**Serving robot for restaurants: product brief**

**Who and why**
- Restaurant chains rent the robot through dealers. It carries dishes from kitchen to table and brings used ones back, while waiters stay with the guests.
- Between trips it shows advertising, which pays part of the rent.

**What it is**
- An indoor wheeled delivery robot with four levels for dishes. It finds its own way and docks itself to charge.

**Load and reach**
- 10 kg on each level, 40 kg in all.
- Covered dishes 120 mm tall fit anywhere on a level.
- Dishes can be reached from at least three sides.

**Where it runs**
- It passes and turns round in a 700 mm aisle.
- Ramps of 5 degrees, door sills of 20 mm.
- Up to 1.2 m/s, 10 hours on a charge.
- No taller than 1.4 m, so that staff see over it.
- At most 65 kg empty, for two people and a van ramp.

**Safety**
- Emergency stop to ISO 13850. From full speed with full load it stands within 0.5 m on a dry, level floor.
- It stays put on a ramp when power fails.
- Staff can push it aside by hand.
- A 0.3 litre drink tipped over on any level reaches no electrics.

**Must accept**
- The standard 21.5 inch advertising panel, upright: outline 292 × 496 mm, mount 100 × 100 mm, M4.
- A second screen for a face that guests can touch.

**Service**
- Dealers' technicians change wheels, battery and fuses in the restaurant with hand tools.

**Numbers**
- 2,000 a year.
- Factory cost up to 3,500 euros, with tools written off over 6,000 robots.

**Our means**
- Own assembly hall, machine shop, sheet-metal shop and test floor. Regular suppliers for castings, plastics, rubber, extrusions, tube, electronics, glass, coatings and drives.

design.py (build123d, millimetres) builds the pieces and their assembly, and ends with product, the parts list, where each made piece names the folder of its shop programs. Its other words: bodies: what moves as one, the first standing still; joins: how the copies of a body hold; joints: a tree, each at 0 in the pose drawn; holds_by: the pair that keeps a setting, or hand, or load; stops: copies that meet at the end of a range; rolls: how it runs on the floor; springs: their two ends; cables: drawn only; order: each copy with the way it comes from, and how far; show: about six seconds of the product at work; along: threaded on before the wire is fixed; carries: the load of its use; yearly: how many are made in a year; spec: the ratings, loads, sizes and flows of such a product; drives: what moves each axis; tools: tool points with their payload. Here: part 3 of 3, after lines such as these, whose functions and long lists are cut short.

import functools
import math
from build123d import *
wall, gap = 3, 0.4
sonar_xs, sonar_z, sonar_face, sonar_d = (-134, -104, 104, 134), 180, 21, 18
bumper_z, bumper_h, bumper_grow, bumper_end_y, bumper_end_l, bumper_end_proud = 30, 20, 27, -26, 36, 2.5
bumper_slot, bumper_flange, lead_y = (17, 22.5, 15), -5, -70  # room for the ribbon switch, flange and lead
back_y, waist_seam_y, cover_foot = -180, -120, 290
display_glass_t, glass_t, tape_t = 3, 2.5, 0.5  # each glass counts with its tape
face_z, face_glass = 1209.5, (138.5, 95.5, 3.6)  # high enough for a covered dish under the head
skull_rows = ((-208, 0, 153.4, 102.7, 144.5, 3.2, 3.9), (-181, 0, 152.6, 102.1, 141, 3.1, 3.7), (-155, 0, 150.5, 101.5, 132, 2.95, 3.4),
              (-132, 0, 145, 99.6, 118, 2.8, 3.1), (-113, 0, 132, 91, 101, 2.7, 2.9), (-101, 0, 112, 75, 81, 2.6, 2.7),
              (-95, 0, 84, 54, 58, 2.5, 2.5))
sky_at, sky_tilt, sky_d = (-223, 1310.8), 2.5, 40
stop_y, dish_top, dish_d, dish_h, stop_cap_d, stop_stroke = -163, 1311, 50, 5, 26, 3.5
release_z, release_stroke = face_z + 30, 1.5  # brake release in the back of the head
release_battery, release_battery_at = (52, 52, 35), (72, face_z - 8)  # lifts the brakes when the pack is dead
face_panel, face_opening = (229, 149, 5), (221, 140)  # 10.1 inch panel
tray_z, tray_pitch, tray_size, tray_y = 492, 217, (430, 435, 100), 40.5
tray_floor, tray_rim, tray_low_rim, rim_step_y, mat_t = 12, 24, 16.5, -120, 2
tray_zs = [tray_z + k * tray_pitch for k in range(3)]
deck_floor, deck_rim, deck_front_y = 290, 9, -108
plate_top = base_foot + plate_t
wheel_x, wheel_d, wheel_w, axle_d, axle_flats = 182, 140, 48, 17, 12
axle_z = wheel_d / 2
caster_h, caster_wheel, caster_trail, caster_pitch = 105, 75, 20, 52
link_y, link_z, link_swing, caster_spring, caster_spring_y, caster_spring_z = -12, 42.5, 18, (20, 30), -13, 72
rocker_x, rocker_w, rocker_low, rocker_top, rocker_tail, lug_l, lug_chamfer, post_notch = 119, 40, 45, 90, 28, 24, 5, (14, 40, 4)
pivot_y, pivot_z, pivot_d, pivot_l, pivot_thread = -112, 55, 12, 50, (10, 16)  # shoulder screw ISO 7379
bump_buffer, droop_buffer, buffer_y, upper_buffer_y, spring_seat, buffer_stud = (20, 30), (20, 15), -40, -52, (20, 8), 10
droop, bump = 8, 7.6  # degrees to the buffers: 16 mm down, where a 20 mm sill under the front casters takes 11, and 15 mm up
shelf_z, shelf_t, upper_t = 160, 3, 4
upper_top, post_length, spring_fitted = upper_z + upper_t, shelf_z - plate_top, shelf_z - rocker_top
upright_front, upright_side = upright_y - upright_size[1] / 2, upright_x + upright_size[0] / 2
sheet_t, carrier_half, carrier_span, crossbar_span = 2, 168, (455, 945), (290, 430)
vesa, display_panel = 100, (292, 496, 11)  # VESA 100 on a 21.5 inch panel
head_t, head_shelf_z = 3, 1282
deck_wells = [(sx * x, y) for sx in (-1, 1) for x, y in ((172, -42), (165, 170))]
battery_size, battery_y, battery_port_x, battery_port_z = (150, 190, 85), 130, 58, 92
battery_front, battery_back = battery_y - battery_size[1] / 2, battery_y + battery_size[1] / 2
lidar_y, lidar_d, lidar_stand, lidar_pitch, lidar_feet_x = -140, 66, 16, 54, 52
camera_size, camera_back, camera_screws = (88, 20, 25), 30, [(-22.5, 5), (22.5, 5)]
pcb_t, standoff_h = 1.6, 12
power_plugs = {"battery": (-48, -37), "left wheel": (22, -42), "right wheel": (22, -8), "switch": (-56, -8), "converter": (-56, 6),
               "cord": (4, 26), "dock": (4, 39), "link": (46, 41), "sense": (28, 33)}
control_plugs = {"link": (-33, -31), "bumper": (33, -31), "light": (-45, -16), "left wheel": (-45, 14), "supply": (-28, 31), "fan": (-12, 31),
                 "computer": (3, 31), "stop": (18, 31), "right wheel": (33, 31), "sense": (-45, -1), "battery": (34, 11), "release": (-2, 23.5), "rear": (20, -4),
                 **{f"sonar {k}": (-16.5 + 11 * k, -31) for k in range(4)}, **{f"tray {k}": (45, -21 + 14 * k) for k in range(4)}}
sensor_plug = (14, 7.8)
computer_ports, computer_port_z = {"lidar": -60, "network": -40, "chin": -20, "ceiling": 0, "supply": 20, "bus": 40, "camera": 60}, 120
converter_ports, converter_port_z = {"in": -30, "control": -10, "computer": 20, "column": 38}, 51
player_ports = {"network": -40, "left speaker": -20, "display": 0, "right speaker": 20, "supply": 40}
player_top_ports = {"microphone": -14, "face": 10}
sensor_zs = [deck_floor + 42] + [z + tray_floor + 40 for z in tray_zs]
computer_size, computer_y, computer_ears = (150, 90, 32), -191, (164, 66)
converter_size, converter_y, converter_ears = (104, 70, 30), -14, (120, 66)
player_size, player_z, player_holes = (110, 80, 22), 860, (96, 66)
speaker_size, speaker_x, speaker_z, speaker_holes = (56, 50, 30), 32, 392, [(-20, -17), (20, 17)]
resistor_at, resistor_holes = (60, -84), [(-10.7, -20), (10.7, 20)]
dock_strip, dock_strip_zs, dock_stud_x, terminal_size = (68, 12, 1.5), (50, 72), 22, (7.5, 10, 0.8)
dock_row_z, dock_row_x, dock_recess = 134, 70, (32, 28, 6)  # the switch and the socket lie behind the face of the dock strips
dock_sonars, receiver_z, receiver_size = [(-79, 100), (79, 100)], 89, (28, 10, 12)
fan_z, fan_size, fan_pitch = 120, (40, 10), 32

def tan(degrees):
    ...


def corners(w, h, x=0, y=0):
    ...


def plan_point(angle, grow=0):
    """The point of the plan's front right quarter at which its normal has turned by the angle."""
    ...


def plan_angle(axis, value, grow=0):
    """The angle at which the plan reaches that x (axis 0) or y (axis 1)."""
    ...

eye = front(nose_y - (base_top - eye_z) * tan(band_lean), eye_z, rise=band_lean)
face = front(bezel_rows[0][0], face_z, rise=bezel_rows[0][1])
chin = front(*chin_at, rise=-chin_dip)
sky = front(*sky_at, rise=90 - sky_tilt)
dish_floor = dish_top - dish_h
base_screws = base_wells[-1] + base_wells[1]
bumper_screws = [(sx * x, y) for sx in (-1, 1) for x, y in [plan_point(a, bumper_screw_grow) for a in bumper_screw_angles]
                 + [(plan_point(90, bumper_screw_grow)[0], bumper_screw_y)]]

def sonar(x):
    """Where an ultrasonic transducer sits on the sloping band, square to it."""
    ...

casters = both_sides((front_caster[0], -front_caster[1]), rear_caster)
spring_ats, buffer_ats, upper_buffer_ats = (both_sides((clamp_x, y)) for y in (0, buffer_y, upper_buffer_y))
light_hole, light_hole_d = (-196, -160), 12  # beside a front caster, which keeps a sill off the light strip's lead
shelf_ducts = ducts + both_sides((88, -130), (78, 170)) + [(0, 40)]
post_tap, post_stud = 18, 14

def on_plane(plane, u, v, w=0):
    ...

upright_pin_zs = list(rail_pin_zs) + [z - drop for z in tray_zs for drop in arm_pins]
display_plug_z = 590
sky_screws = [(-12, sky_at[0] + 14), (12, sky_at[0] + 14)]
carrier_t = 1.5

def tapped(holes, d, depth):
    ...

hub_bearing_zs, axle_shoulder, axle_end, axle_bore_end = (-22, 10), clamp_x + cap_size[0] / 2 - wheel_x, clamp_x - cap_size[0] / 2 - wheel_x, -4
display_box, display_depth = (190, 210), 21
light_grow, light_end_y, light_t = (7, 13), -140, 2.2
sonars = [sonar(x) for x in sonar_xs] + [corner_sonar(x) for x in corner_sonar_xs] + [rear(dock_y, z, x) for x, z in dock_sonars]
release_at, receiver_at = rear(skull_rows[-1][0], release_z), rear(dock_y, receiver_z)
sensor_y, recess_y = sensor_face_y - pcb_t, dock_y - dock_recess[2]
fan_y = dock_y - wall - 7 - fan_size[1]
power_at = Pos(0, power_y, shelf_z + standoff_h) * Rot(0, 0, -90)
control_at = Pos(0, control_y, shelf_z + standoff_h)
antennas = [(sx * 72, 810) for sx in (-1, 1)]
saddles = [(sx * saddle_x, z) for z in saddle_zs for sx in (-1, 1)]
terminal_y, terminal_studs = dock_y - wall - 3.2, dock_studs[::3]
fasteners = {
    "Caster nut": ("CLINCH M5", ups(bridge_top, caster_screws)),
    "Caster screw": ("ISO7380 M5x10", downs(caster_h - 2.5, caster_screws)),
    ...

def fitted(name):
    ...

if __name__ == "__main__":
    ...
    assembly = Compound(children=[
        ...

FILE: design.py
        *fitted("Seat nut"),  # Seat nut
        *fitted("Strap screw"),  # Strap screw
        *fitted("Retainer screw"),  # Retainer screw
        *fitted("Lid screw"),  # Lid screw
        *fitted("Resistor screw"),  # Resistor screw
        *fitted("Lidar screw"),  # Lidar screw
        *fitted("Camera screw"),  # Camera screw
        *fitted("Equipment nut"),  # Equipment nut
        *fitted("Equipment screw"),  # Equipment screw
        *fitted("Base screw"),  # Base screw
        *fitted("Liner screw"),  # Liner screw
        *fitted("Dock stud"),  # Dock stud
        *fitted("Dock nut"),  # Dock nut
        *fitted("Terminal nut"),  # Terminal nut
        *fitted("Dock clinch nut"),  # Dock clinch nut
        *fitted("Dock screw"),  # Dock screw
        *fitted("Fan screw"),  # Fan screw
        *fitted("Panel nut"),  # Panel nut
        *fitted("Bumper screw"),  # Bumper screw
        *fitted("Rail bolt"),  # Rail bolt
        *fitted("Rail nut"),  # Rail nut
        *fitted("Arm bolt"),  # Arm bolt
        *fitted("Arm nut"),  # Arm nut
        *fitted("Carrier screw"),  # Carrier screw
        *fitted("Computer screw"),  # Computer screw
        *fitted("Speaker screw"),  # Speaker screw
        *fitted("Display screw"),  # Display screw
        *fitted("Shell screw"),  # Shell screw
        *fitted("Neck screw"),  # Neck screw
        *fitted("Bezel screw"),  # Bezel screw
        *fitted("Head nut"),  # Head nut
        *fitted("Head screw"),  # Head screw
        *fitted("Deck screw"),  # Deck screw
        *fitted("Sensor screw"),  # Sensor screw
        *fitted("Cover screw"),  # Cover screw
        *fitted("Tray screw"),  # Tray screw
    ])


# ---------------------------------------------------------------- product

def copies(name, *numbers):
    """Names of the given copies of a piece, or of all copies of a standard part."""
    return [f"{name}-{k}" for k in numbers or range(1, len(fasteners[name][1]) + 1)]


def first(name, count):
    return copies(name, *range(1, count + 1))


def made(name, material, finish, **more):
    return {name: {"folder": name.lower().replace(" ", "_"), "material": material, "finish": finish, **more}}


def bought(name, unit, grams, finish, **more):
    return {name: {"bought": unit, "grams": grams, "finish": finish, **more}}


def thread(male, d, pitch, start, end):
    return {"male": male, "d": d, "pitch": pitch, "from": [0, 0, start], "to": [0, 0, end]}


def buffer(name, size, grams):
    return bought(name, f"rubber buffer {size[0]} x {size[1]}, M6 stud", grams, "black rubber", threads=[thread(True, 6, 1, -buffer_stud, 0)])


def put(names, way=None, travel=None):
    names = [names] if isinstance(names, str) else names
    return {"put": names, "from": list(way), "travel": travel} if way else {"put": names}


def group(name, steps, way, travel):
    return [{"group": name, "steps": steps}, put("@" + name, way, travel)]


ABOVE, BELOW, AHEAD, BEHIND, LEFT, RIGHT = (0, 0, 1), (0, 0, -1), (0, -1, 0), (0, 1, 0), (-1, 0, 0), (1, 0, 0)
WHITE, GREY, DARK, BLACK, POWDER = "#f1f1f1 plastic", "#9a9ca0 plastic", "#3a3b3e plastic", "#0b0b0d plastic", "dark grey paint"
STEEL, STRONG, SHEET, ALU = "mild steel S235", "structural steel S355", "steel DC01", "aluminium 5052-H32"
HUB = "servo hub motor 140 mm, 24 V 150 W, 8.5 N m, direct drive, with driver, magnetic encoder and spring-applied brake 6 N m"
CASTER = "spring-loaded swivel caster 75 mm, polyurethane, ball races, 10 mm of travel"
STOP, RELEASE = "emergency stop button 16 mm, 2 NC, twist to release", "momentary push button 16 mm, flush, 2 NO, 36 V 2 A, spring return"
TAPE, EDGE_SEAL = "double-sided acrylic foam tape 0.5 mm", "self-adhesive closed-cell foam strip 3 x 2"
hub_fixed = ("Hub axle", "Hub stator", "Hub winding", "Hub driver and encoder", "Hub brake")
hub_turning = ("Hub rotor", "Hub drum", "Hub cover", "Hub brake disc", "Tyre")
rockers, edge_seals = ("Left rocker-1", "Right rocker-1"), ["Left edge seal-1", "Right edge seal-1"]
driver_plugs = first("Deck plug", len(deck_wells + base_screws))[len(deck_wells):]
wheel_names, caster_names = ("left", "right"), ("front left", "rear left", "front right", "rear right")


def hub_parts(k, names, ring_name):
    return [f"{name}-{k}" for name in names] + copies(ring_name, 2 * k - 1, 2 * k)


def caster(n):
    return put([f"Caster {part}-{n}" for part in ("plate", "fork", "link", "spring", "wheel")], BELOW, 120)


def rear_caster_unit(k):
    four = range(4 * k + 5, 4 * k + 9)
    return group(f"rear caster {k}", [put(f"Caster bracket-{k}"), put(copies("Caster nut", *four), ABOVE, 10), caster(2 * k),
                                      put(copies("Caster screw", *four), BELOW, 120)], ABOVE, 120)


def rocker_unit(k, out, back):
    return [*group(f"rocker {k}", [put(rockers[k - 1]), put(f"Pivot bush-{k}", out, 20), put(f"Pivot bush-{k + 2}", back, 20),
                                   put([f"Bump buffer-{k}", f"Spring seat-{k}"], ABOVE, 20)], ABOVE, 100),
            put(f"Pivot bolt-{k}", out, 80), put(f"Pivot nut-{k}", back, 20)]


def hub_motor(k):
    return [put(hub_parts(k, hub_fixed, "Hub bearing inner ring") + hub_parts(k, hub_turning, "Hub bearing outer ring"), BELOW, 160),
            put(f"Axle cap-{k}", BELOW, 60), put(copies("Cap screw", 2 * k - 1, 2 * k), BELOW, 60)]


def bolted(bolt, nut, count):
    halves = (range(1, count + 1), range(count + 1, 2 * count + 1))
    return [step for ks, out, back in zip(halves, (LEFT, RIGHT), (RIGHT, LEFT))
            for step in (put(copies(bolt, *ks), out, 40), put(copies(nut, *ks), back, 15))]


def pinned(low, high):
    return [put(copies("Spring pin", *range(low + n, high + n + 1)), out, 20) for n, out in ((0, LEFT), (len(upright_pin_zs), RIGHT))]


order = [
    put("Lower plate-1"), put("Small grommet-1", ABOVE, 15),
    *group("front casters", [put("Caster bridge-1"), put(first("Caster nut", 8), ABOVE, 10), put(copies("Bridge nut"), BELOW, 15),
                             caster(1), caster(3), put(first("Caster screw", 8), BELOW, 120)], ABOVE, 120),

    *rear_caster_unit(1), *rear_caster_unit(2), put(copies("Bridge screw") + first("Droop buffer", 2) + first("Pivot bracket", 2), ABOVE, 90),
    put(copies("Pivot bracket screw"), ABOVE, 90), *rocker_unit(1, LEFT, RIGHT), *rocker_unit(2, RIGHT, LEFT),
    put(first("Lower post", 4), ABOVE, 110), put(first("Post screw", 4), BELOW, 40), put(first("Suspension spring", 2), ABOVE, 70),
    put(first("Brake resistor", 2) + ["Converter-1", "Navigation computer-1"], ABOVE, 130),
    put(copies("Resistor screw") + copies("Converter screw") + copies("Equipment screw", 5, 6, 7, 8), ABOVE, 130),
    *group("strap", [put("Battery strap-1"), put("Battery pad-1", BEHIND, 100)], ABOVE, 130), put(copies("Strap screw"), ABOVE, 130),
    *group("equipment", [
        put("Equipment plate-1"), put(copies("Board standoff") + copies("Equipment nut"), BELOW, 15),
        put(copies("Dock clinch nut"), AHEAD, 15), put(first("Lower grommet", len(shelf_ducts)) + copies("Seat nut"), ABOVE, 15),
        put(copies("Spring seat", 3, 4) + copies("Bump buffer", 3, 4), BELOW, 20),
        *group("lidar", [put("Lidar bracket-1"), put("Lidar-1", ABOVE, 20), put(copies("Lidar screw"), BELOW, 25)], ABOVE, 30),
        *group("base camera", [put("Camera bracket-1"), put("Depth camera-1", eye.z_dir, 20), put(first("Camera screw", 2), -eye.z_dir, 30)], ABOVE, 40),
        put(first("Equipment screw", 4), ABOVE, 60)], ABOVE, 40),
    put(first("Upper post", 4), ABOVE, 40), *hub_motor(1), *hub_motor(2),
    put("Slot liner-1", ABOVE, 90), put(copies("Liner screw"), ABOVE, 90),
    put("Waist pan-1", ABOVE, 30),
    *group("upper plate", [put("Upper plate-1"), put(first("Upper grommet", 2), ABOVE, 15)], ABOVE, 50),
    put(["Left rail-1", "Right rail-1"], ABOVE, 50), put(copies("Post screw", 5, 6, 7, 8), ABOVE, 120),
    put(["Control board-1", "Power board-1"], ABOVE, 130), put(copies("Board screw"), ABOVE, 130),
    put(first("Upright", 2), ABOVE, 180), *pinned(1, 2), *bolted("Rail bolt", "Rail nut", 2),
    put(first("Left tray arm", 3), LEFT, 30), put(first("Right tray arm", 3), RIGHT, 30), *pinned(3, 8), *bolted("Arm bolt", "Arm nut", 6),
    *group("crossbar", [put("Crossbar-1"), put(first("Speaker", 2) + first("Wire saddle", 2), BEHIND, 20), put(copies("Speaker screw"), AHEAD, 20)], AHEAD, 90),
    *group("carrier", [put("Display carrier-1"), put(["Screen computer-1"] + first("Wire saddle", len(saddles))[2:], BEHIND, 20),
                       put(copies("Computer screw"), AHEAD, 20)], AHEAD, 90),
    put(copies("Carrier screw"), AHEAD, 80),
    *group("face", [
        put("Head bezel-1"), put("Face panel-1", BEHIND, 110), put("Face tape-1", AHEAD, 20), put("Face glass-1", AHEAD, 20),
        put("Chin window-1", chin.z_dir, 10), put("Top window-1", sky.z_dir, 10),
        *group("cameras", [put("Head bracket-1"), put(copies("Head nut"), AHEAD, 15),
                           put("Depth camera-2", chin.z_dir, 20), put(copies("Camera screw", 3, 4), -chin.z_dir, 70),
                           put("Ceiling camera-1", ABOVE, 20), put(copies("Camera screw", 5, 6), BELOW, 20),
                           put("Release battery-1", BEHIND, 20)], BEHIND, 110),
        put(copies("Bezel screw"), BEHIND, 50)], AHEAD, 90),
    put(copies("Neck screw"), AHEAD, 80),
    put("Display panel-1", AHEAD, 70), put(copies("Display screw"), BEHIND, 50),
    *group("back of the head", [
        put("Head shell-1"), put("Microphone-1", AHEAD, 130),
        put(["Brake release switch-1", "Brake release button-1"], BEHIND, 40), put("Panel nut-3", AHEAD, 130),
        *group("stop button", [put("Stop dish-1"), put(["Emergency stop switch-1", "Emergency stop button-1"], ABOVE, 50),
                               put("Panel nut-2", BELOW, 30)], ABOVE, 50)], BEHIND, 130),
    put(copies("Head screw"), BEHIND, 140),
    *group("front", [put("Front shell-1"), put("Display tape-1", AHEAD, 25), put("Display glass-1", AHEAD, 25)], AHEAD, 190),
    put(copies("Shell screw"), BEHIND, 30),
    *group("back", [put("Back cover-1"), put("Deck seal-1", BEHIND, 30), put(first("Sensor window", 4) + first("Grille mesh", 2), AHEAD, 40),
                    put(first("Tray sensor board", 4) + first("Antenna", 2), AHEAD, 40), put(copies("Sensor screw"), AHEAD, 30)], BEHIND, 500),
    put(copies("Cover screw"), BEHIND, 30),
    {"put": first("Tray", 3), "path": [[0, 0, 10], [0, 450, 0]]}, put(copies("Tray screw"), BELOW, 30),
    # What comes off first for service goes on last
    *group("base front", [put("Base front shell-1"), put("Base window-1", eye.z_dir, 10),
                          *[put(f"Ultrasonic sensor-{k}", sonar(x).z_dir, 25) for k, x in enumerate(sonar_xs, 1)]], AHEAD, 300),
    *group("base rear", [put("Base rear shell-1"), *[put(f"Ultrasonic sensor-{k}", sonars[k - 1].z_dir, 25) for k in (5, 6)]], BEHIND, 300),
    put(copies("Base screw"), ABOVE, 130), put(driver_plugs, ABOVE, 20),
    *group("bumper", [put("Bumper-1"), put("Bumper switch-1", BELOW, 20), put(first("Bumper spacer", len(bumper_screws)), BELOW, 10),
                      put("Bumper carrier-1", BELOW, 10)], BELOW, 60),
    put(copies("Bumper screw") + ["Light strip-1"], BELOW, 40),
    put("Battery-1", BEHIND, 260), {"put": ["Battery retainer-1"], "path": [[0, 0, 4.5], [0, 80, 0]]}, put(copies("Retainer screw"), BEHIND, 70),
    *group("dock", [
        put("Dock panel-1"),
        *[step for k in (1, 2) for step in group(f"dock strip {k}", [put(f"Dock strip-{k}"), put(copies("Dock stud", 2 * k - 1, 2 * k), BEHIND, 20)], BEHIND, 20)],
        put(["Main switch-1", "Charging socket-1", "Docking receiver-1"] + copies("Ultrasonic sensor", 7, 8), BEHIND, 30),
        put(copies("Dock nut") + ["Panel nut-1", "Fan-1"], AHEAD, 60),
        put(first("Ring terminal", 2), AHEAD, 60), put(copies("Terminal nut") + copies("Fan screw"), AHEAD, 60)], BEHIND, 70),
    put(copies("Dock screw"), BEHIND, 70),
    put("Hatch gasket-1", ABOVE, 60), put("Hatch lid-1", ABOVE, 60), put(copies("Lid screw"), ABOVE, 60), put(edge_seals, ABOVE, 30),
    {"put": ["Deck-1"], "path": [[0, 0, 70], [0, 500, 0]]}, put(copies("Deck screw"), ABOVE, 70), put(first("Deck plug", 4), ABOVE, 20),
    {"put": ["Deck mat-1"] + first("Tray mat", 3), "path": [[0, 0, 20], [0, 450, 0]]},
]

# ---------------------------------------------------------------- cables

def cable(d, finish, *points, bend=4.5):
    """A cable along straight runs, bent at a radius of so many diameters; a point that ends in a body's name moves with that body."""
    bodies = [point[3] if len(point) > 3 else "frame" for point in points]
    points = [Vector(*point[:3]) for point in points]
    ways = [(b - a).normalized() for a, b in zip(points, points[1:])]
    wants = [0] + [bend * d * tan(u.get_angle(v) / 2) for u, v in zip(ways, ways[1:])] + [0]
    shares = [min(1, ((b - a).length - 1) / (s + t)) for a, b, s, t in zip(points, points[1:], wants, wants[1:])]
    through = [(bodies[0], points[0], ways[0])]
    for k in range(1, len(ways)):
        back = wants[k] * min(shares[k - 1], shares[k])
        through += [(bodies[k], points[k] - ways[k - 1] * back, ways[k - 1]), (bodies[k], points[k] + ways[k] * back, ways[k])]
    through.append((bodies[-1], points[-1], ways[-1]))
    return {"d": d, "finish": finish, "through": [[body, [round(v, 2) for v in at], [round(v, 3) for v in way]] for body, at, way in through]}


def socket(board, at, z):
    """The first two points of a cable that rises from a board's socket to that height."""
    x, y, top = (board * Pos(*at, pcb_t)).position
    return [(x, y, top + 2), (x, y, z)]


def on_power(name, z):
    return socket(power_at, power_plugs[name], z)


def on_control(name, z=190):
    return socket(control_at, control_plugs[name], z)


def on_converter(name, z):
    """Out of a socket of the converter, and up to that height."""
    x = converter_ports[name]
    return [(x, converter_front, converter_port_z), (x, converter_front - 24, converter_port_z), (x, converter_front - 24, z)]


def on_computer(name, run):
    return [(computer_ports[name], computer_back + out, computer_port_z) for out in (0, run)]


def down_duct(name, duct, z, top=214):
    """From a socket of the power board over to a duct of the equipment plate, and down it to that height."""
    return [*on_power(name, top), (*duct, top), (*duct, z)]


def to_tail(pin_x, duct, top):
    """From the control board's plug for the rear sensors, back along the power board, and down a duct."""
    x, y = control_plugs["rear"]
    return [*socket(control_at, (x + pin_x, y), top), (duct[0], 50, top), (*duct, top), (*duct, 140)]


def on_player(name, run=30):
    x, z, way = (player_ports[name], player_low, -1) if name in player_ports else (player_top_ports[name], player_top, 1)
    return [(x, player_y, z), (x, player_y, z + way * run)]


def behind(plane, u, depth, run):
    return [tuple(on_plane(plane, u, 0, -w)) for w in (depth, depth + run)]


def riser(duct, start, lane, end):
    """Up through a duct of the waist from the height start, forward under the deck, and up a lane of the column to the height end."""
    return [(*duct, start), (*duct, deck_run), (*lane, deck_run), (*lane, end)]


def into_axle(sx, name, y, dz):
    """Along the hollow axle, at an offset from its middle, to the motor's driver."""
    return [(sx * x, y, axle_z + dz, f"{name} rocker") for x in (84, wheel_x + axle_bore_end - 0.5)]


POWER, SIGNAL, PLUS, MINUS = "black rubber", "grey plastic", "red plastic", "black plastic"
deck_run, over_battery = 262, 139
converter_front = converter_y - converter_size[1] / 2
computer_back, player_y = computer_y + computer_size[1] / 2, upright_front + player_size[2] / 2
player_low, player_top, player_side = player_z - player_size[1] / 2, player_z + player_size[1] / 2, player_size[0] / 2
socket_y, bumper_x = recess_y - 20, plan_point(90, bumper_slot[0] + 2)[0]
light_x, light_riser = -plan_point(plan_angle(1, light_hole[1], light_grow[0]), light_grow[0])[0], (light_hole[0] + 1.5, light_hole[1])
ceiling_z, lowest = head_shelf_z + 8, bumper_z - carrier_t - 1.3

# Rails
#   Battery 25.9 V, 30 A lasting and 60 A for 10 s: a 4 mm2 lead and an XT60 to the power board, which takes 19 A rated and 49 A at the peak;
#     the pack reports charge and temperature on the control board's CAN bus
#   Charger 29.4 V, 7 A: the socket and the dock strips have a lead and a diode each, so that neither is live from the other, and share a 10 A fuse
#   Drives 25.9 V, one rail a wheel, 7.5 A rated and 22.5 A at the peak: 25 A fuse, precharge, 30 A relay (K1, K2), XT30 and a 1.5 mm2 silicone lead
#   Logic 25.9 V, 3.8 A: fuse and main switch (on, off), to the converter and to the stop loop (both relay coils and both brakes:
#     0.8 A, or 0.9 A on a full pack, behind a 1.5 A resettable fuse)
#   12 V, 10 A: converter, one lead each to the control board, the navigation computer and the screen computer
#   5 V, 0.5 A and 3.3 V, 0.3 A: regulators on the control board; the cameras and the lidar take 5 V from their USB leads
# Drivers and inputs
#   Hub motors and their encoders: the driver inside each, on the control board's CAN bus; two wires to its braking resistor
#   Brakes, 8 W each: fed by the stop loop and switched by the control board, on two cores of the motor's CAN lead
#   Stop button: one contact is an input of the control board, and the other opens the stop loop. That shuts the brakes and, by a core of the CAN lead,
#     drops each driver's quick-stop input, so that the motors brake too; a capacitor holds K1 and K2 for 1.1 to 2.5 s, and then they cut the drives
#   Brake release: lifts the brakes only while it is held, and is fed by the stop loop behind the stop button, which overrides it;
#     its second contact feeds the head of that loop from the release battery, and diodes keep that battery and the pack apart;
#     a relay on the pack's side of the diodes, behind the main switch, holds the release battery's feed open while the pack is live;
#     the control board reads it, and frees the motors at a standstill
#   Charger on the socket, charger on the strips: an input of the control board each, which ends docking and keeps the relays open; sense lead
#   Bumper switch, four front ultrasonic sensors, four tray sensors: inputs of the control board, one lead each
#   Four rear ultrasonic sensors and the docking receiver: inputs of the control board, on five leads from one plug
#   Fan, light strip and the relay coils: low-side switches of the control board
#   Lidar and the three cameras: USB on the navigation computer, which has a CAN lead to the control board and a network lead up the column
#   Display, face panel, speakers, microphone and antennas: screen computer, one lead each
# Each lead has a keyed plug and a service loop, and those of a hub motor part beside its axle; plugs and loops are left out
cables = [
    cable(7.5, POWER, *down_duct("battery", (-82, 163), over_battery, 222), (-66, 215, over_battery), (-battery_port_x, 253, over_battery),
          (-battery_port_x, 253, battery_port_z), (-battery_port_x, battery_back, battery_port_z)),
    cable(2.8, SIGNAL, *on_control("battery", 198), (7, 44, 198), (7, 44, 131), (battery_port_x, 150, 131), (battery_port_x, 243, 131),
          (battery_port_x, 243, battery_port_z), (battery_port_x, battery_back, battery_port_z)),
    *[cable(4.4, POWER, *down_duct(f"{name} wheel", (sx * 96, 6), 132, top), (sx * 84, -44, 112), (sx * 84, -44, 68.5), *into_axle(sx, name, 0, -1.5))
      for sx, name, top in zip((-1, 1), wheel_names, (214, 226))],
    cable(4, POWER, *down_duct("switch", (-76, 177), 147), (-dock_row_x, 215, 147), (-dock_row_x, 240, dock_row_z), (-dock_row_x, recess_y - 17, dock_row_z)),
    cable(4, POWER, *down_duct("converter", (-3, 46), 134), *on_converter("in", 134)[::-1]),
    cable(4.5, POWER, *down_duct("cord", (75, 175), dock_row_z), (dock_row_x, 225, dock_row_z), (dock_row_x, socket_y, dock_row_z)),
    *[cable(2.5, finish, *socket(power_at, (power_plugs["dock"][0] + dx, power_plugs["dock"][1]), 206), (82 + dx, 165, 206), (82 + dx, 165, 128),
            (82 + dx, 244, 128), (x + terminal_size[0], 244, z), (x + terminal_size[0], terminal_y - terminal_size[1], z))
      for finish, dx, (x, z) in zip((MINUS, PLUS), (2.5, -2.5), terminal_studs)],
    cable(4.5, SIGNAL, *on_power("link", 206), *on_control("link", 206)[::-1]),
    cable(3.2, SIGNAL, *on_power("sense", 219), *on_control("sense", 219)[::-1]),
    cable(3.5, POWER, *on_converter("control", over_battery), (-7, 37, over_battery), (-7, 37, 192), *on_control("supply", 192)[::-1]),
    cable(3.5, POWER, *on_converter("computer", computer_port_z), on_computer("supply", 0)[0]),
    cable(4.5, POWER, *on_converter("column", 122), *riser((84, 5), 122, (64, -214), 750), *on_player("supply")[::-1]),
    cable(2.4, SIGNAL, (18, fan_y, fan_z + 9), (18, 244, fan_z + 9), (44, 244, fan_z + 9), (44, 160, fan_z + 9), (3, 49, over_battery), (3, 49, 186),
          *on_control("fan", 186)[::-1]),
    cable(2.8, SIGNAL, *on_control("computer"), (2, 34, 190), (2, 34, 145), *on_computer("bus", 50)[::-1]),
    cable(2.2, SIGNAL, (bumper_x, lead_y - 8, 41), (bumper_x, lead_y + 0.5, 41), (214, lead_y + 0.5, 41), (200, -100, 52), (104, -122, 136),
          (88, -130, 136), (88, -130, 188), (58, -84, 188), *on_control("bumper", 188)[::-1]),
    cable(2.4, SIGNAL, (light_x, light_hole[1], lowest), (*light_riser, lowest), (*light_riser, 120),
          (-93, -126, 138), (-93, -126, 186), (-62, -70, 186), *on_control("light", 186)[::-1], bend=3.5),
    cable(3.5, SIGNAL, tuple(on_plane(eye, camera_size[0] / 2, 0, -20)), tuple(on_plane(eye, 66, 0, -20)), (83, -135, 178), (83, -135, 144),
          (66, -96, 144), *on_computer("camera", 50)[::-1]),
    cable(3.5, SIGNAL, (-20, lidar_y + lidar_d / 2 + 2, 186), (-20, -82, 186), (-83, -82, 178), (-83, -134, 178), (-83, -134, 144),
          (-66, -96, 144), *on_computer("lidar", 50)[::-1]),
    # To the tail
    cable(2.4, SIGNAL, *to_tail(-4, (-89, 168), 199), *behind(sonars[4], 0, 16, 20)[::-1]),
    cable(2.4, SIGNAL, *to_tail(4, (86, 172), 199), *behind(sonars[5], 0, 16, 20)[::-1]),
    cable(2.4, SIGNAL, *to_tail(-2, (-87, 176), 203), (-79, 238, 140), *behind(sonars[6], 0, 16, 27)[::-1]),
    cable(2.4, SIGNAL, *to_tail(2, (82, 178), 195), (88, 252, 140), *behind(sonars[7], 0, 16, 13)[::-1]),
    cable(2.4, SIGNAL, *to_tail(0, (-69, 173), 191), (-40, 200, 131), (-40, 246, 131), (-40, 246, receiver_z), *behind(receiver_at, 0, receiver_size[2], 23)[::-1]),
    # Up the column
    cable(4, SIGNAL, *on_control("stop"), *riser((90, 9), 190, (72, -214), 1120), (0, stop_y, 1210), (0, stop_y, dish_floor - 30)),
    cable(2.4, SIGNAL, *on_control("release", 194), *riser((-97, -2), 194, (-76, -216), 1120), (-30, -160, 1200), *behind(release_at, 0, 26, 25)[::-1]),
    cable(2.4, SIGNAL, *[(release_battery_at[0], upright_front + release_battery[2] + out, release_battery_at[1]) for out in (0, 18)],
          *behind(release_at, 4, 26, 25)[::-1]),
    cable(4.5, SIGNAL, *on_computer("network", 55), *riser((-83, 3), 126, (-64, -214), 750), *on_player("network")[::-1]),
    cable(3.5, SIGNAL, *on_computer("chin", 50), *riser((-86, -5), 140, (-70, -208), 1080), (-34.5, -196, 1125), *behind(chin, -34.5, camera_back, 76)[::-1]),
    cable(3.5, SIGNAL, *on_computer("ceiling", 90), *riser((-89, 8), 116, (-76, -202), 1100), (-50, -212, 1190), (-50, -212, ceiling_z),
          (-18, -212, ceiling_z)),
    cable(5, SIGNAL, *on_player("display"), (0, -200, 700), (0, -200, display_plug_z),
          (0, upright_front - sheet_t - display_depth + display_panel[2], display_plug_z)),
    cable(4, SIGNAL, *on_player("face", face_z - player_top), tuple(on_plane(face, player_top_ports["face"], 0, -glass_t - wall - face_panel[2]))),
    cable(2.4, SIGNAL, *on_player("microphone", 220), (0, -135, face_z), (0, skull_rows[-1][0] - wall - 5, face_z)),
]
for sx, name in zip((-1, 1), wheel_names):
    resistor_x, pin_z = sx * resistor_at[0], plate_top + 9
    cables += [
        cable(2.8, SIGNAL, *on_control(f"{name} wheel", 186), (sx * 98, -1, 186), (sx * 98, -1, 142), (sx * 84, -28, 105), (sx * 84, -28, 72.2),
              *into_axle(sx, name, 0, 2.2)),
        cable(1.8, MINUS, (resistor_x, resistor_at[1] - 30, pin_z + 1.5), (resistor_x, resistor_at[1] - 26, 80), (sx * 72, -40, 80), *into_axle(sx, name, 2.5, 1)),
        cable(1.8, PLUS, (resistor_x, resistor_at[1] + 30, pin_z + 1.5), (resistor_x, resistor_at[1] + 30, 62), *into_axle(sx, name, -2.5, 1)),
        cable(2.4, SIGNAL, *on_player(f"{name} speaker"), (sx * 44, -217, 700), (sx * 44, -217, speaker_z + speaker_size[1] / 2)),
        cable(1.4, MINUS, (sx * player_side, -206, player_z), (sx * 62, -206, player_z), (sx * 72, back_y - wall - 1, player_z),
              (sx * 72, back_y - wall - 1, antennas[0][1] + 30)),
    ]
for k, (x, z) in enumerate(zip(sonar_xs, sensor_zs)):
    plug = (sensor_plug[0], sensor_y + pcb_t + 2)
    cables += [
        cable(2.4, SIGNAL, *behind(sonar(x), 0, 16, 18), (x * 0.82, -160, 183), (x * 0.42, -88, 184), *on_control(f"sonar {k}", 184)[::-1]),
        cable(3.2, SIGNAL, *on_control(f"tray {k}", 187), *riser((83 + 3.4 * k, -3 - k), 187, (63 + 4 * k, -200), max(z - 75, 290)), (*plug, z - 34),
              (*plug, z - sensor_plug[1] - 2)),
    ]


swivels = [f"{name} swivel" for name in caster_names]
show = [
    {"move": {"roll": 500}, "seconds": 2.2},
    {"light": True, "seconds": 1},
    {"move": {"roll": 420, **dict.fromkeys(swivels, 180)}, "seconds": 0.8},
    {"move": {"roll": 0}, "seconds": 2},
    {"move": {"stop button": stop_stroke}, "seconds": 0.4},
]

product = {
    "name": "Restaurant food delivery robot",
    "yearly": 2000,
    "pieces": {
        **made("Front shell", "ABS", WHITE), **made("Base front shell", "ABS", WHITE), **made("Base rear shell", "ABS", WHITE),
        **made("Waist pan", "ABS", WHITE), **made("Head bezel", "ABS", WHITE), **made("Head shell", "ABS", "#c4c5c8 plastic"),
        **made("Stop dish", "ABS", "#f2c200 plastic"), **made("Back cover", "ABS", GREY), **made("Deck", "ABS", GREY), **made("Tray", "ABS", GREY),
        **made("Slot liner", "ABS", DARK), **made("Dock panel", "PC-ABS V0", DARK), **made("Bumper", "rubber EPDM", "#38383a rubber"),
        **made("Tray mat", "silicone", "#6c6e70 rubber"), **made("Deck mat", "silicone", "#6c6e70 rubber"), **made("Battery pad", "foam", "black foam"),
        **made("Base window", "acrylic", BLACK), **made("Chin window", "acrylic", BLACK), **made("Top window", "acrylic", BLACK),
        **made("Sensor window", "acrylic", BLACK),
        **made("Lower plate", STEEL, POWDER), **made("Caster bridge", STEEL, "zinc steel"), **made("Equipment plate", STEEL, "zinc steel"),
        **made("Upper plate", ALU, "aluminium"), **made("Left rail", STRONG, "zinc steel"), **made("Right rail", STRONG, "zinc steel"),
        **made("Left tray arm", STEEL, POWDER), **made("Right tray arm", STEEL, POWDER), **made("Head bracket", STEEL, "zinc steel"),
        **made("Battery retainer", STEEL, "zinc steel"), **made("Battery strap", SHEET, "zinc steel"), **made("Lidar bracket", SHEET, "zinc steel"),
        **made("Camera bracket", SHEET, "zinc steel"), **made("Bumper carrier", SHEET, POWDER),
        **made("Display carrier", ALU, "aluminium"), **made("Crossbar", ALU, "aluminium"), **made("Upright", "aluminium 6063-T6", "aluminium"),
        **made("Dock strip", "brass C260", "nickel"), **made("Axle cap", "steel C45", "zinc steel"),
        **made("Suspension spring", "spring steel", "blackened steel"),
        **made("Left rocker", "aluminium 6061-T6", "aluminium"), **made("Right rocker", "aluminium 6061-T6", "aluminium"),
        **made("Pivot bracket", STEEL, "zinc steel"), **made("Caster bracket", STEEL, "zinc steel"),
        **made("Hatch lid", ALU, "aluminium"), **made("Hatch gasket", "foam", "black foam"),
        **made("Lower post", "free-cutting steel 11SMnPb30", "zinc steel", threads=[thread(False, 8, 1.25, post_length - post_tap, post_length)]),
        **made("Upper post", "free-cutting steel 11SMnPb30", "zinc steel", threads=[thread(True, 8, 1.25, -post_stud, -2.5)]),
        **made("Power board", "FR4", "green"), **made("Control board", "FR4", "green"), **made("Tray sensor board", "FR4", "green"),
        **bought("Hub axle", HUB, 120, "steel"), **bought("Hub stator", HUB, 900, "blackened steel"), **bought("Hub winding", HUB, 330, "copper"),
        **bought("Hub driver and encoder", HUB, 40, "green plastic"), **bought("Hub rotor", HUB, 360, "steel"),
        **bought("Hub drum", HUB, 310, "black paint"), **bought("Hub cover", HUB, 120, "black paint"),
        **bought("Hub brake", HUB, 540, "blackened steel"), **bought("Hub brake disc", HUB, 70, "steel"),
        **bought("Tyre", HUB, 250, "black rubber", material="rubber NR"),
        **bought("Hub bearing inner ring", HUB, 16, "steel"), **bought("Hub bearing outer ring", HUB, 23, "steel"),
        **bought("Caster plate", CASTER, 150, "zinc steel"), **bought("Caster fork", CASTER, 150, "zinc steel"),
        **bought("Caster link", CASTER, 65, "zinc steel"), **bought("Caster spring", CASTER, 11, "#c9a23a rubber", material="TPU"),
        **bought("Caster wheel", CASTER, 140, "#77797c plastic"),
        **bought("Pivot bush", "flanged polymer plain bearing 12 x 14 x 12", 1, DARK, material="acetal (POM)"),
        **bought("Pivot bolt", "shoulder screw ISO 7379 12 x 50, M10, hardened and ground", 70, "blackened steel",
                 threads=[thread(True, pivot_thread[0], 1.5, -pivot_thread[1], 0)]),
        **buffer("Bump buffer", bump_buffer, 24), **buffer("Droop buffer", droop_buffer, 12), **buffer("Spring seat", spring_seat, 9),
        **bought("Spring pin", "spring pin ISO 8752 5 x 16", 1.5, "blackened steel", material="spring steel"),
        **bought("Deck seal", "self-adhesive closed-cell foam strip 6 x 2", 1, "#6c6e70 rubber", material="foam"),
        **bought("Left edge seal", EDGE_SEAL, 0.2, "#6c6e70 rubber", material="foam"),
        **bought("Right edge seal", EDGE_SEAL, 0.2, "#6c6e70 rubber", material="foam"),
        **bought("Deck plug", "silicone blanking plug 11 x 6", 0.5, "#6c6e70 rubber", material="silicone"),
        **bought("Grille mesh", "self-adhesive water-repellent acoustic mesh 120 x 50", 1, BLACK),
        **bought("Lower grommet", "rubber grommet 32 x 3", 4, "black rubber", material="rubber EPDM"),
        **bought("Upper grommet", "rubber grommet 32 x 4", 5, "black rubber", material="rubber EPDM"),
        **bought("Small grommet", "rubber grommet 12 x 5", 1, "black rubber", material="rubber EPDM"),
        **bought("Bumper spacer", "steel spacer 7 x 4.5 x 3", 0.5, "zinc steel", material=STEEL),
        **bought("Ring terminal", "crimp ring terminal M4, 1.5 mm2, bent 90 degrees", 1, "nickel", material="copper"),
        **bought("Wire saddle", "self-adhesive wire saddle 21 x 26", 2, WHITE, material="PA6"),
        **bought("Display tape", TAPE, 4, "black foam", material="foam"), **bought("Face tape", TAPE, 2, "black foam", material="foam"),
        **bought("Battery", "lithium-ion battery pack 25.9 V 30 Ah, 30 A lasting and 60 A for 10 s, with protection board (BMS), thermistor and a gauge on CAN",
                 4300, "#2060c0 plastic"),
        **bought("Converter", "DC-DC converter 24 V to 12 V 120 W", 380, "aluminium"),
        **bought("Brake resistor", "aluminium-housed braking resistor 10 ohm 50 W", 35, "#c9a23a paint"),
        **bought("Navigation computer", "navigation computer 12 V 15 W with IMU, USB and CAN", 480, "black paint"),
        **bought("Screen computer", "Android screen computer 12 V 8 W with two display outputs, amplifier, Wi-Fi and 4G", 230, "black paint",
                 threads=tapped(corners(*player_holes), 3, 8)),
        **bought("Lidar", "2D lidar scanner 5 V 2 W, 25 m", 190, BLACK, threads=tapped(corners(lidar_pitch, lidar_pitch), 3, 8)),
        **bought("Depth camera", "stereo depth camera USB 5 V 2 W", 75, "#2c2d30 plastic", threads=tapped(camera_screws, 3, 8)),
        **bought("Ceiling camera", "infrared ceiling camera USB 5 V 1 W", 30, BLACK, threads=tapped([(x, y - sky_at[0]) for x, y in sky_screws], 3, 8)),
        # Only the sleeve of this sensor is rubber
        **bought("Ultrasonic sensor", "ultrasonic sensor 40 kHz 5 V, in a rubber sleeve", 10, DARK, material="rubber EPDM"),
        **bought("Display panel", "21.5 inch LCD display module 12 V 15 W", 2100, "black paint", threads=tapped(corners(vesa, vesa), 4, 10)),
        **bought("Display glass", "curved toughened cover glass 2.5 mm, tinted", 880, "#0a1c44 plastic", material="glass"),
        **bought("Face panel", "10.1 inch LCD panel 5 V 3 W with touch controller", 250, "black paint"),
        **bought("Face glass", "toughened cover glass 2 mm, black", 240, "#050506 plastic", material="glass"),  # its touch film and tail are left out
        **bought("Emergency stop switch", STOP, 14, BLACK, threads=[thread(True, 16, 1, -14, 0)]),
        **bought("Emergency stop button", STOP, 6, "#b8202c plastic"),
        **bought("Brake release switch", RELEASE, 14, "nickel", threads=[thread(True, 16, 1, -14, 0)]), **bought("Brake release button", RELEASE, 3, "nickel"),
        **bought("Release battery", "lithium battery pack 27 V 1.5 Ah, 9 x CR123A, with resettable fuse", 160, "#2060c0 plastic"),
        **bought("Docking receiver", "infrared docking receiver 38 kHz 3.3 V, two channels, snap-in", 5, BLACK),
        **bought("Charging socket", "charging socket GX16, 2 poles, 10 A", 16, "nickel", threads=[thread(True, 16, 1, -13, 0)]),
        **bought("Main switch", "rocker switch 21 x 15, on-off, 10 A", 5, BLACK), **bought("Fan", "fan 40 x 40 x 10, 12 V 1 W", 14, BLACK),
        **bought("Speaker", "boxed speaker 8 ohm 5 W", 90, BLACK, threads=tapped([(x, -z) for x, z in speaker_holes], 3, 8)),
        **bought("Antenna", "adhesive antenna, Wi-Fi and 4G", 2, BLACK), **bought("Microphone", "microphone capsule 14 mm", 2, "aluminium"),
        **bought("Bumper switch", "ribbon switch 14 x 4.5, normally open, with end resistor", 60, "yellow plastic"),
        **bought("Light strip", "blue LED strip 12 V 3 W in a silicone diffuser, self-adhesive", 25, "#7fe3f5 plastic"),
        **{name: {"bought": size} for name, (size, _) in fasteners.items()},
    },
    "bodies": {
        "frame": ["Lower plate-1"],
        **{f"{name} rocker": [rockers[k - 1]] + hub_parts(k, hub_fixed + ("Axle cap", "Bump buffer", "Spring seat"), "Hub bearing inner ring")
           + copies("Cap screw", 2 * k - 1, 2 * k) + copies("Pivot bush", k, k + 2) for k, name in enumerate(wheel_names, 1)},
        **{f"{name} wheel": hub_parts(k, hub_turning, "Hub bearing outer ring") for k, name in enumerate(wheel_names, 1)},
        **{f"{name} fork": [f"Caster fork-{k}", f"Caster spring-{k}"] for k, name in enumerate(caster_names, 1)},
        **{f"{name} link": [f"Caster link-{k}"] for k, name in enumerate(caster_names, 1)},
        **{f"{name} caster": [f"Caster wheel-{k}"] for k, name in enumerate(caster_names, 1)},
        "stop button": ["Emergency stop button-1"],
        "release button": ["Brake release button-1"],
    },
    "joins": [
        # Clinch nuts, standoffs and studs are swaged into their sheets by heads and serrations that are left out
        *[[nut, "Caster bridge-1", "press"] for nut in first("Caster nut", 8) + copies("Bridge nut")],
        *[[nut, f"Caster bracket-{k // 4 + 1}", "press"] for k, nut in enumerate(copies("Caster nut")[8:])],
        *[[nut, "Equipment plate-1", "press"] for kind in ("Equipment nut", "Dock clinch nut", "Seat nut", "Board standoff") for nut in copies(kind)],
        *[[nut, "Head bracket-1", "press"] for nut in copies("Head nut")],
        *[[stud, f"Dock strip-{k // 2 + 1}", "press"] for k, stud in enumerate(copies("Dock stud"))],
        *[[name, rockers[k % 2], "press"] for k, name in enumerate(first("Pivot bush", 4))],
        *[[name, f"Upright-{k // len(upright_pin_zs) + 1}", "press"] for k, name in enumerate(first("Spring pin", 2 * len(upright_pin_zs)))],
        *[[f"Ultrasonic sensor-{k}", on, "snap"] for k, on in enumerate(["Base front shell-1"] * 4 + ["Base rear shell-1"] * 2 + ["Dock panel-1"] * 2, 1)],
        *[[name, "Deck-1", "press"] for name in first("Deck plug", 4)], *[[name, "Upper plate-1", "press"] for name in driver_plugs],
        ["Main switch-1", "Dock panel-1", "snap"], ["Docking receiver-1", "Dock panel-1", "snap"], ["Small grommet-1", "Lower plate-1", "snap"],
        *[[name, "Equipment plate-1", "snap"] for name in first("Lower grommet", len(shelf_ducts))],
        *[[name, "Upper plate-1", "snap"] for name in first("Upper grommet", 2)],
        # The dish is solvent-bonded; all else here is on adhesive tape, which is drawn under the two glasses only
        *[[name, on, "glue"] for on, names in {
            "Front shell-1": ["Display tape-1"] + edge_seals, "Display tape-1": ["Display glass-1"], "Face tape-1": ["Face glass-1"],
            "Base front shell-1": ["Base window-1"],
            "Head bezel-1": ["Face tape-1", "Face panel-1", "Chin window-1", "Top window-1"], "Head shell-1": ["Stop dish-1", "Microphone-1"],
            "Head bracket-1": ["Release battery-1"],
            "Back cover-1": first("Sensor window", 4) + first("Antenna", 2) + first("Grille mesh", 2) + ["Deck seal-1"], "Bumper-1": ["Bumper switch-1"],
            "Crossbar-1": first("Wire saddle", 2), "Display carrier-1": first("Wire saddle", len(saddles))[2:],
            "Bumper carrier-1": ["Light strip-1"], "Battery strap-1": ["Battery pad-1"]}.items() for name in names],
        ["Deck mat-1", "Deck-1", "rests"], *[[f"Tray mat-{k}", f"Tray-{k}", "rests"] for k in (1, 2, 3)],
    ],
    "joints": [
        # The floor holds each rocker at 0 against its spring; it swings where the floor is uneven
        *[joint for name, sx in zip(wheel_names, (-1, 1)) for joint in (
            {"name": f"{name} suspension", "type": "hinge", "on": "frame", "moves": f"{name} rocker", "at": [sx * rocker_x, pivot_y, pivot_z],
             "axis": RIGHT, "range": [-droop, bump], "holds_by": "load"},
            {"name": f"{name} wheel", "type": "hinge", "on": f"{name} rocker", "moves": f"{name} wheel", "at": [sx * wheel_x, 0, axle_z], "axis": RIGHT})],
        *[joint for name, (x, y) in zip(caster_names, casters) for joint in (
            {"name": f"{name} swivel", "type": "hinge", "on": "frame", "moves": f"{name} fork", "at": [x, y, caster_h - 10], "axis": ABOVE},
            {"name": f"{name} link", "type": "hinge", "on": f"{name} fork", "moves": f"{name} link", "at": [x, y + link_y, link_z], "axis": RIGHT,
             "range": [0, link_swing], "holds_by": "load"},
            {"name": f"{name} caster", "type": "hinge", "on": f"{name} link", "moves": f"{name} caster",
             "at": [x, y + caster_trail, caster_wheel / 2], "axis": RIGHT})],
        # The button latches inside its switch, and the twist that frees it is left out
        {"name": "stop button", "type": "slide", "on": "frame", "moves": "stop button", "at": [0, stop_y, dish_floor], "axis": BELOW,
         "range": [0, stop_stroke], "holds_by": ["Emergency stop button-1", "Emergency stop switch-1"]},
        {"name": "release button", "type": "slide", "on": "frame", "moves": "release button", "at": list(release_at.origin), "axis": AHEAD,
         "range": [0, release_stroke]},
    ],
    "stops": [stop for k, name in enumerate(wheel_names, 1) for stop in (
        {"joint": f"{name} suspension", "at": bump, "between": copies("Bump buffer", k, k + 2)},
        {"joint": f"{name} suspension", "at": -droop, "between": [rockers[k - 1], f"Droop buffer-{k}"]})],
    "springs": [{"copy": f"Suspension spring-{k + 1}", "from": [f"{wheel_names[k]} rocker", [x, y, rocker_top]], "to": ["frame", [x, y, shelf_z]]}
                for k, (x, y) in enumerate(spring_ats)]
    + [{"copy": f"Caster spring-{k}", "from": [f"{name} link", [x, y + caster_spring_y, caster_spring_z]],
        "to": [f"{name} fork", [x, y + caster_spring_y - caster_spring[1], caster_spring_z]]} for k, (name, (x, y)) in enumerate(zip(caster_names, casters), 1)],
    # The two brakes give 171 N at the floor, twice what holds 100 kg on 5 degrees. With the motors they stop it from 1.2 m/s in 0.35 m, or 0.55 m down
    # that slope. The controller starts at 0.5 m/s2, reverses at 0.3 m/s, keeps to 0.8 m/s down ramps and takes every sill with a run, at 0.15 to 0.3 m/s
    "drives": [{"joint": f"{name} wheel", "by": [f"Hub stator-{k}", f"Hub rotor-{k}"], "rated": 8.5, "peak": 25.5, "speed": 982, "brake": True}
               for k, name in enumerate(wheel_names, 1)],
    "rolls": {"along": AHEAD, "wheels": [[f"{name} wheel", f"Tyre-{k}"] for k, name in enumerate(wheel_names, 1)]
              + [[f"{name} caster", f"Caster wheel-{k}"] for k, name in enumerate(caster_names, 1)]},
    "tools": [{"on": "Deck-1", "at": [0, 70, deck_floor], "payload_kg": 10}]
    + [{"on": f"Tray-{k}", "at": [0, tray_y, z + tray_floor], "payload_kg": 10} for k, z in enumerate(tray_zs, 1)],
    "carries": [{"on": [name], "newtons": 98} for name in ["Deck-1"] + first("Tray", 3)],
    "cables": cables,
    "order": order,
    "show": show,
    "spec": {"size": [495, 578, 1319], "grams": 59200, "volts": 25.9, "watts": 75, "run_hours": 10},
}
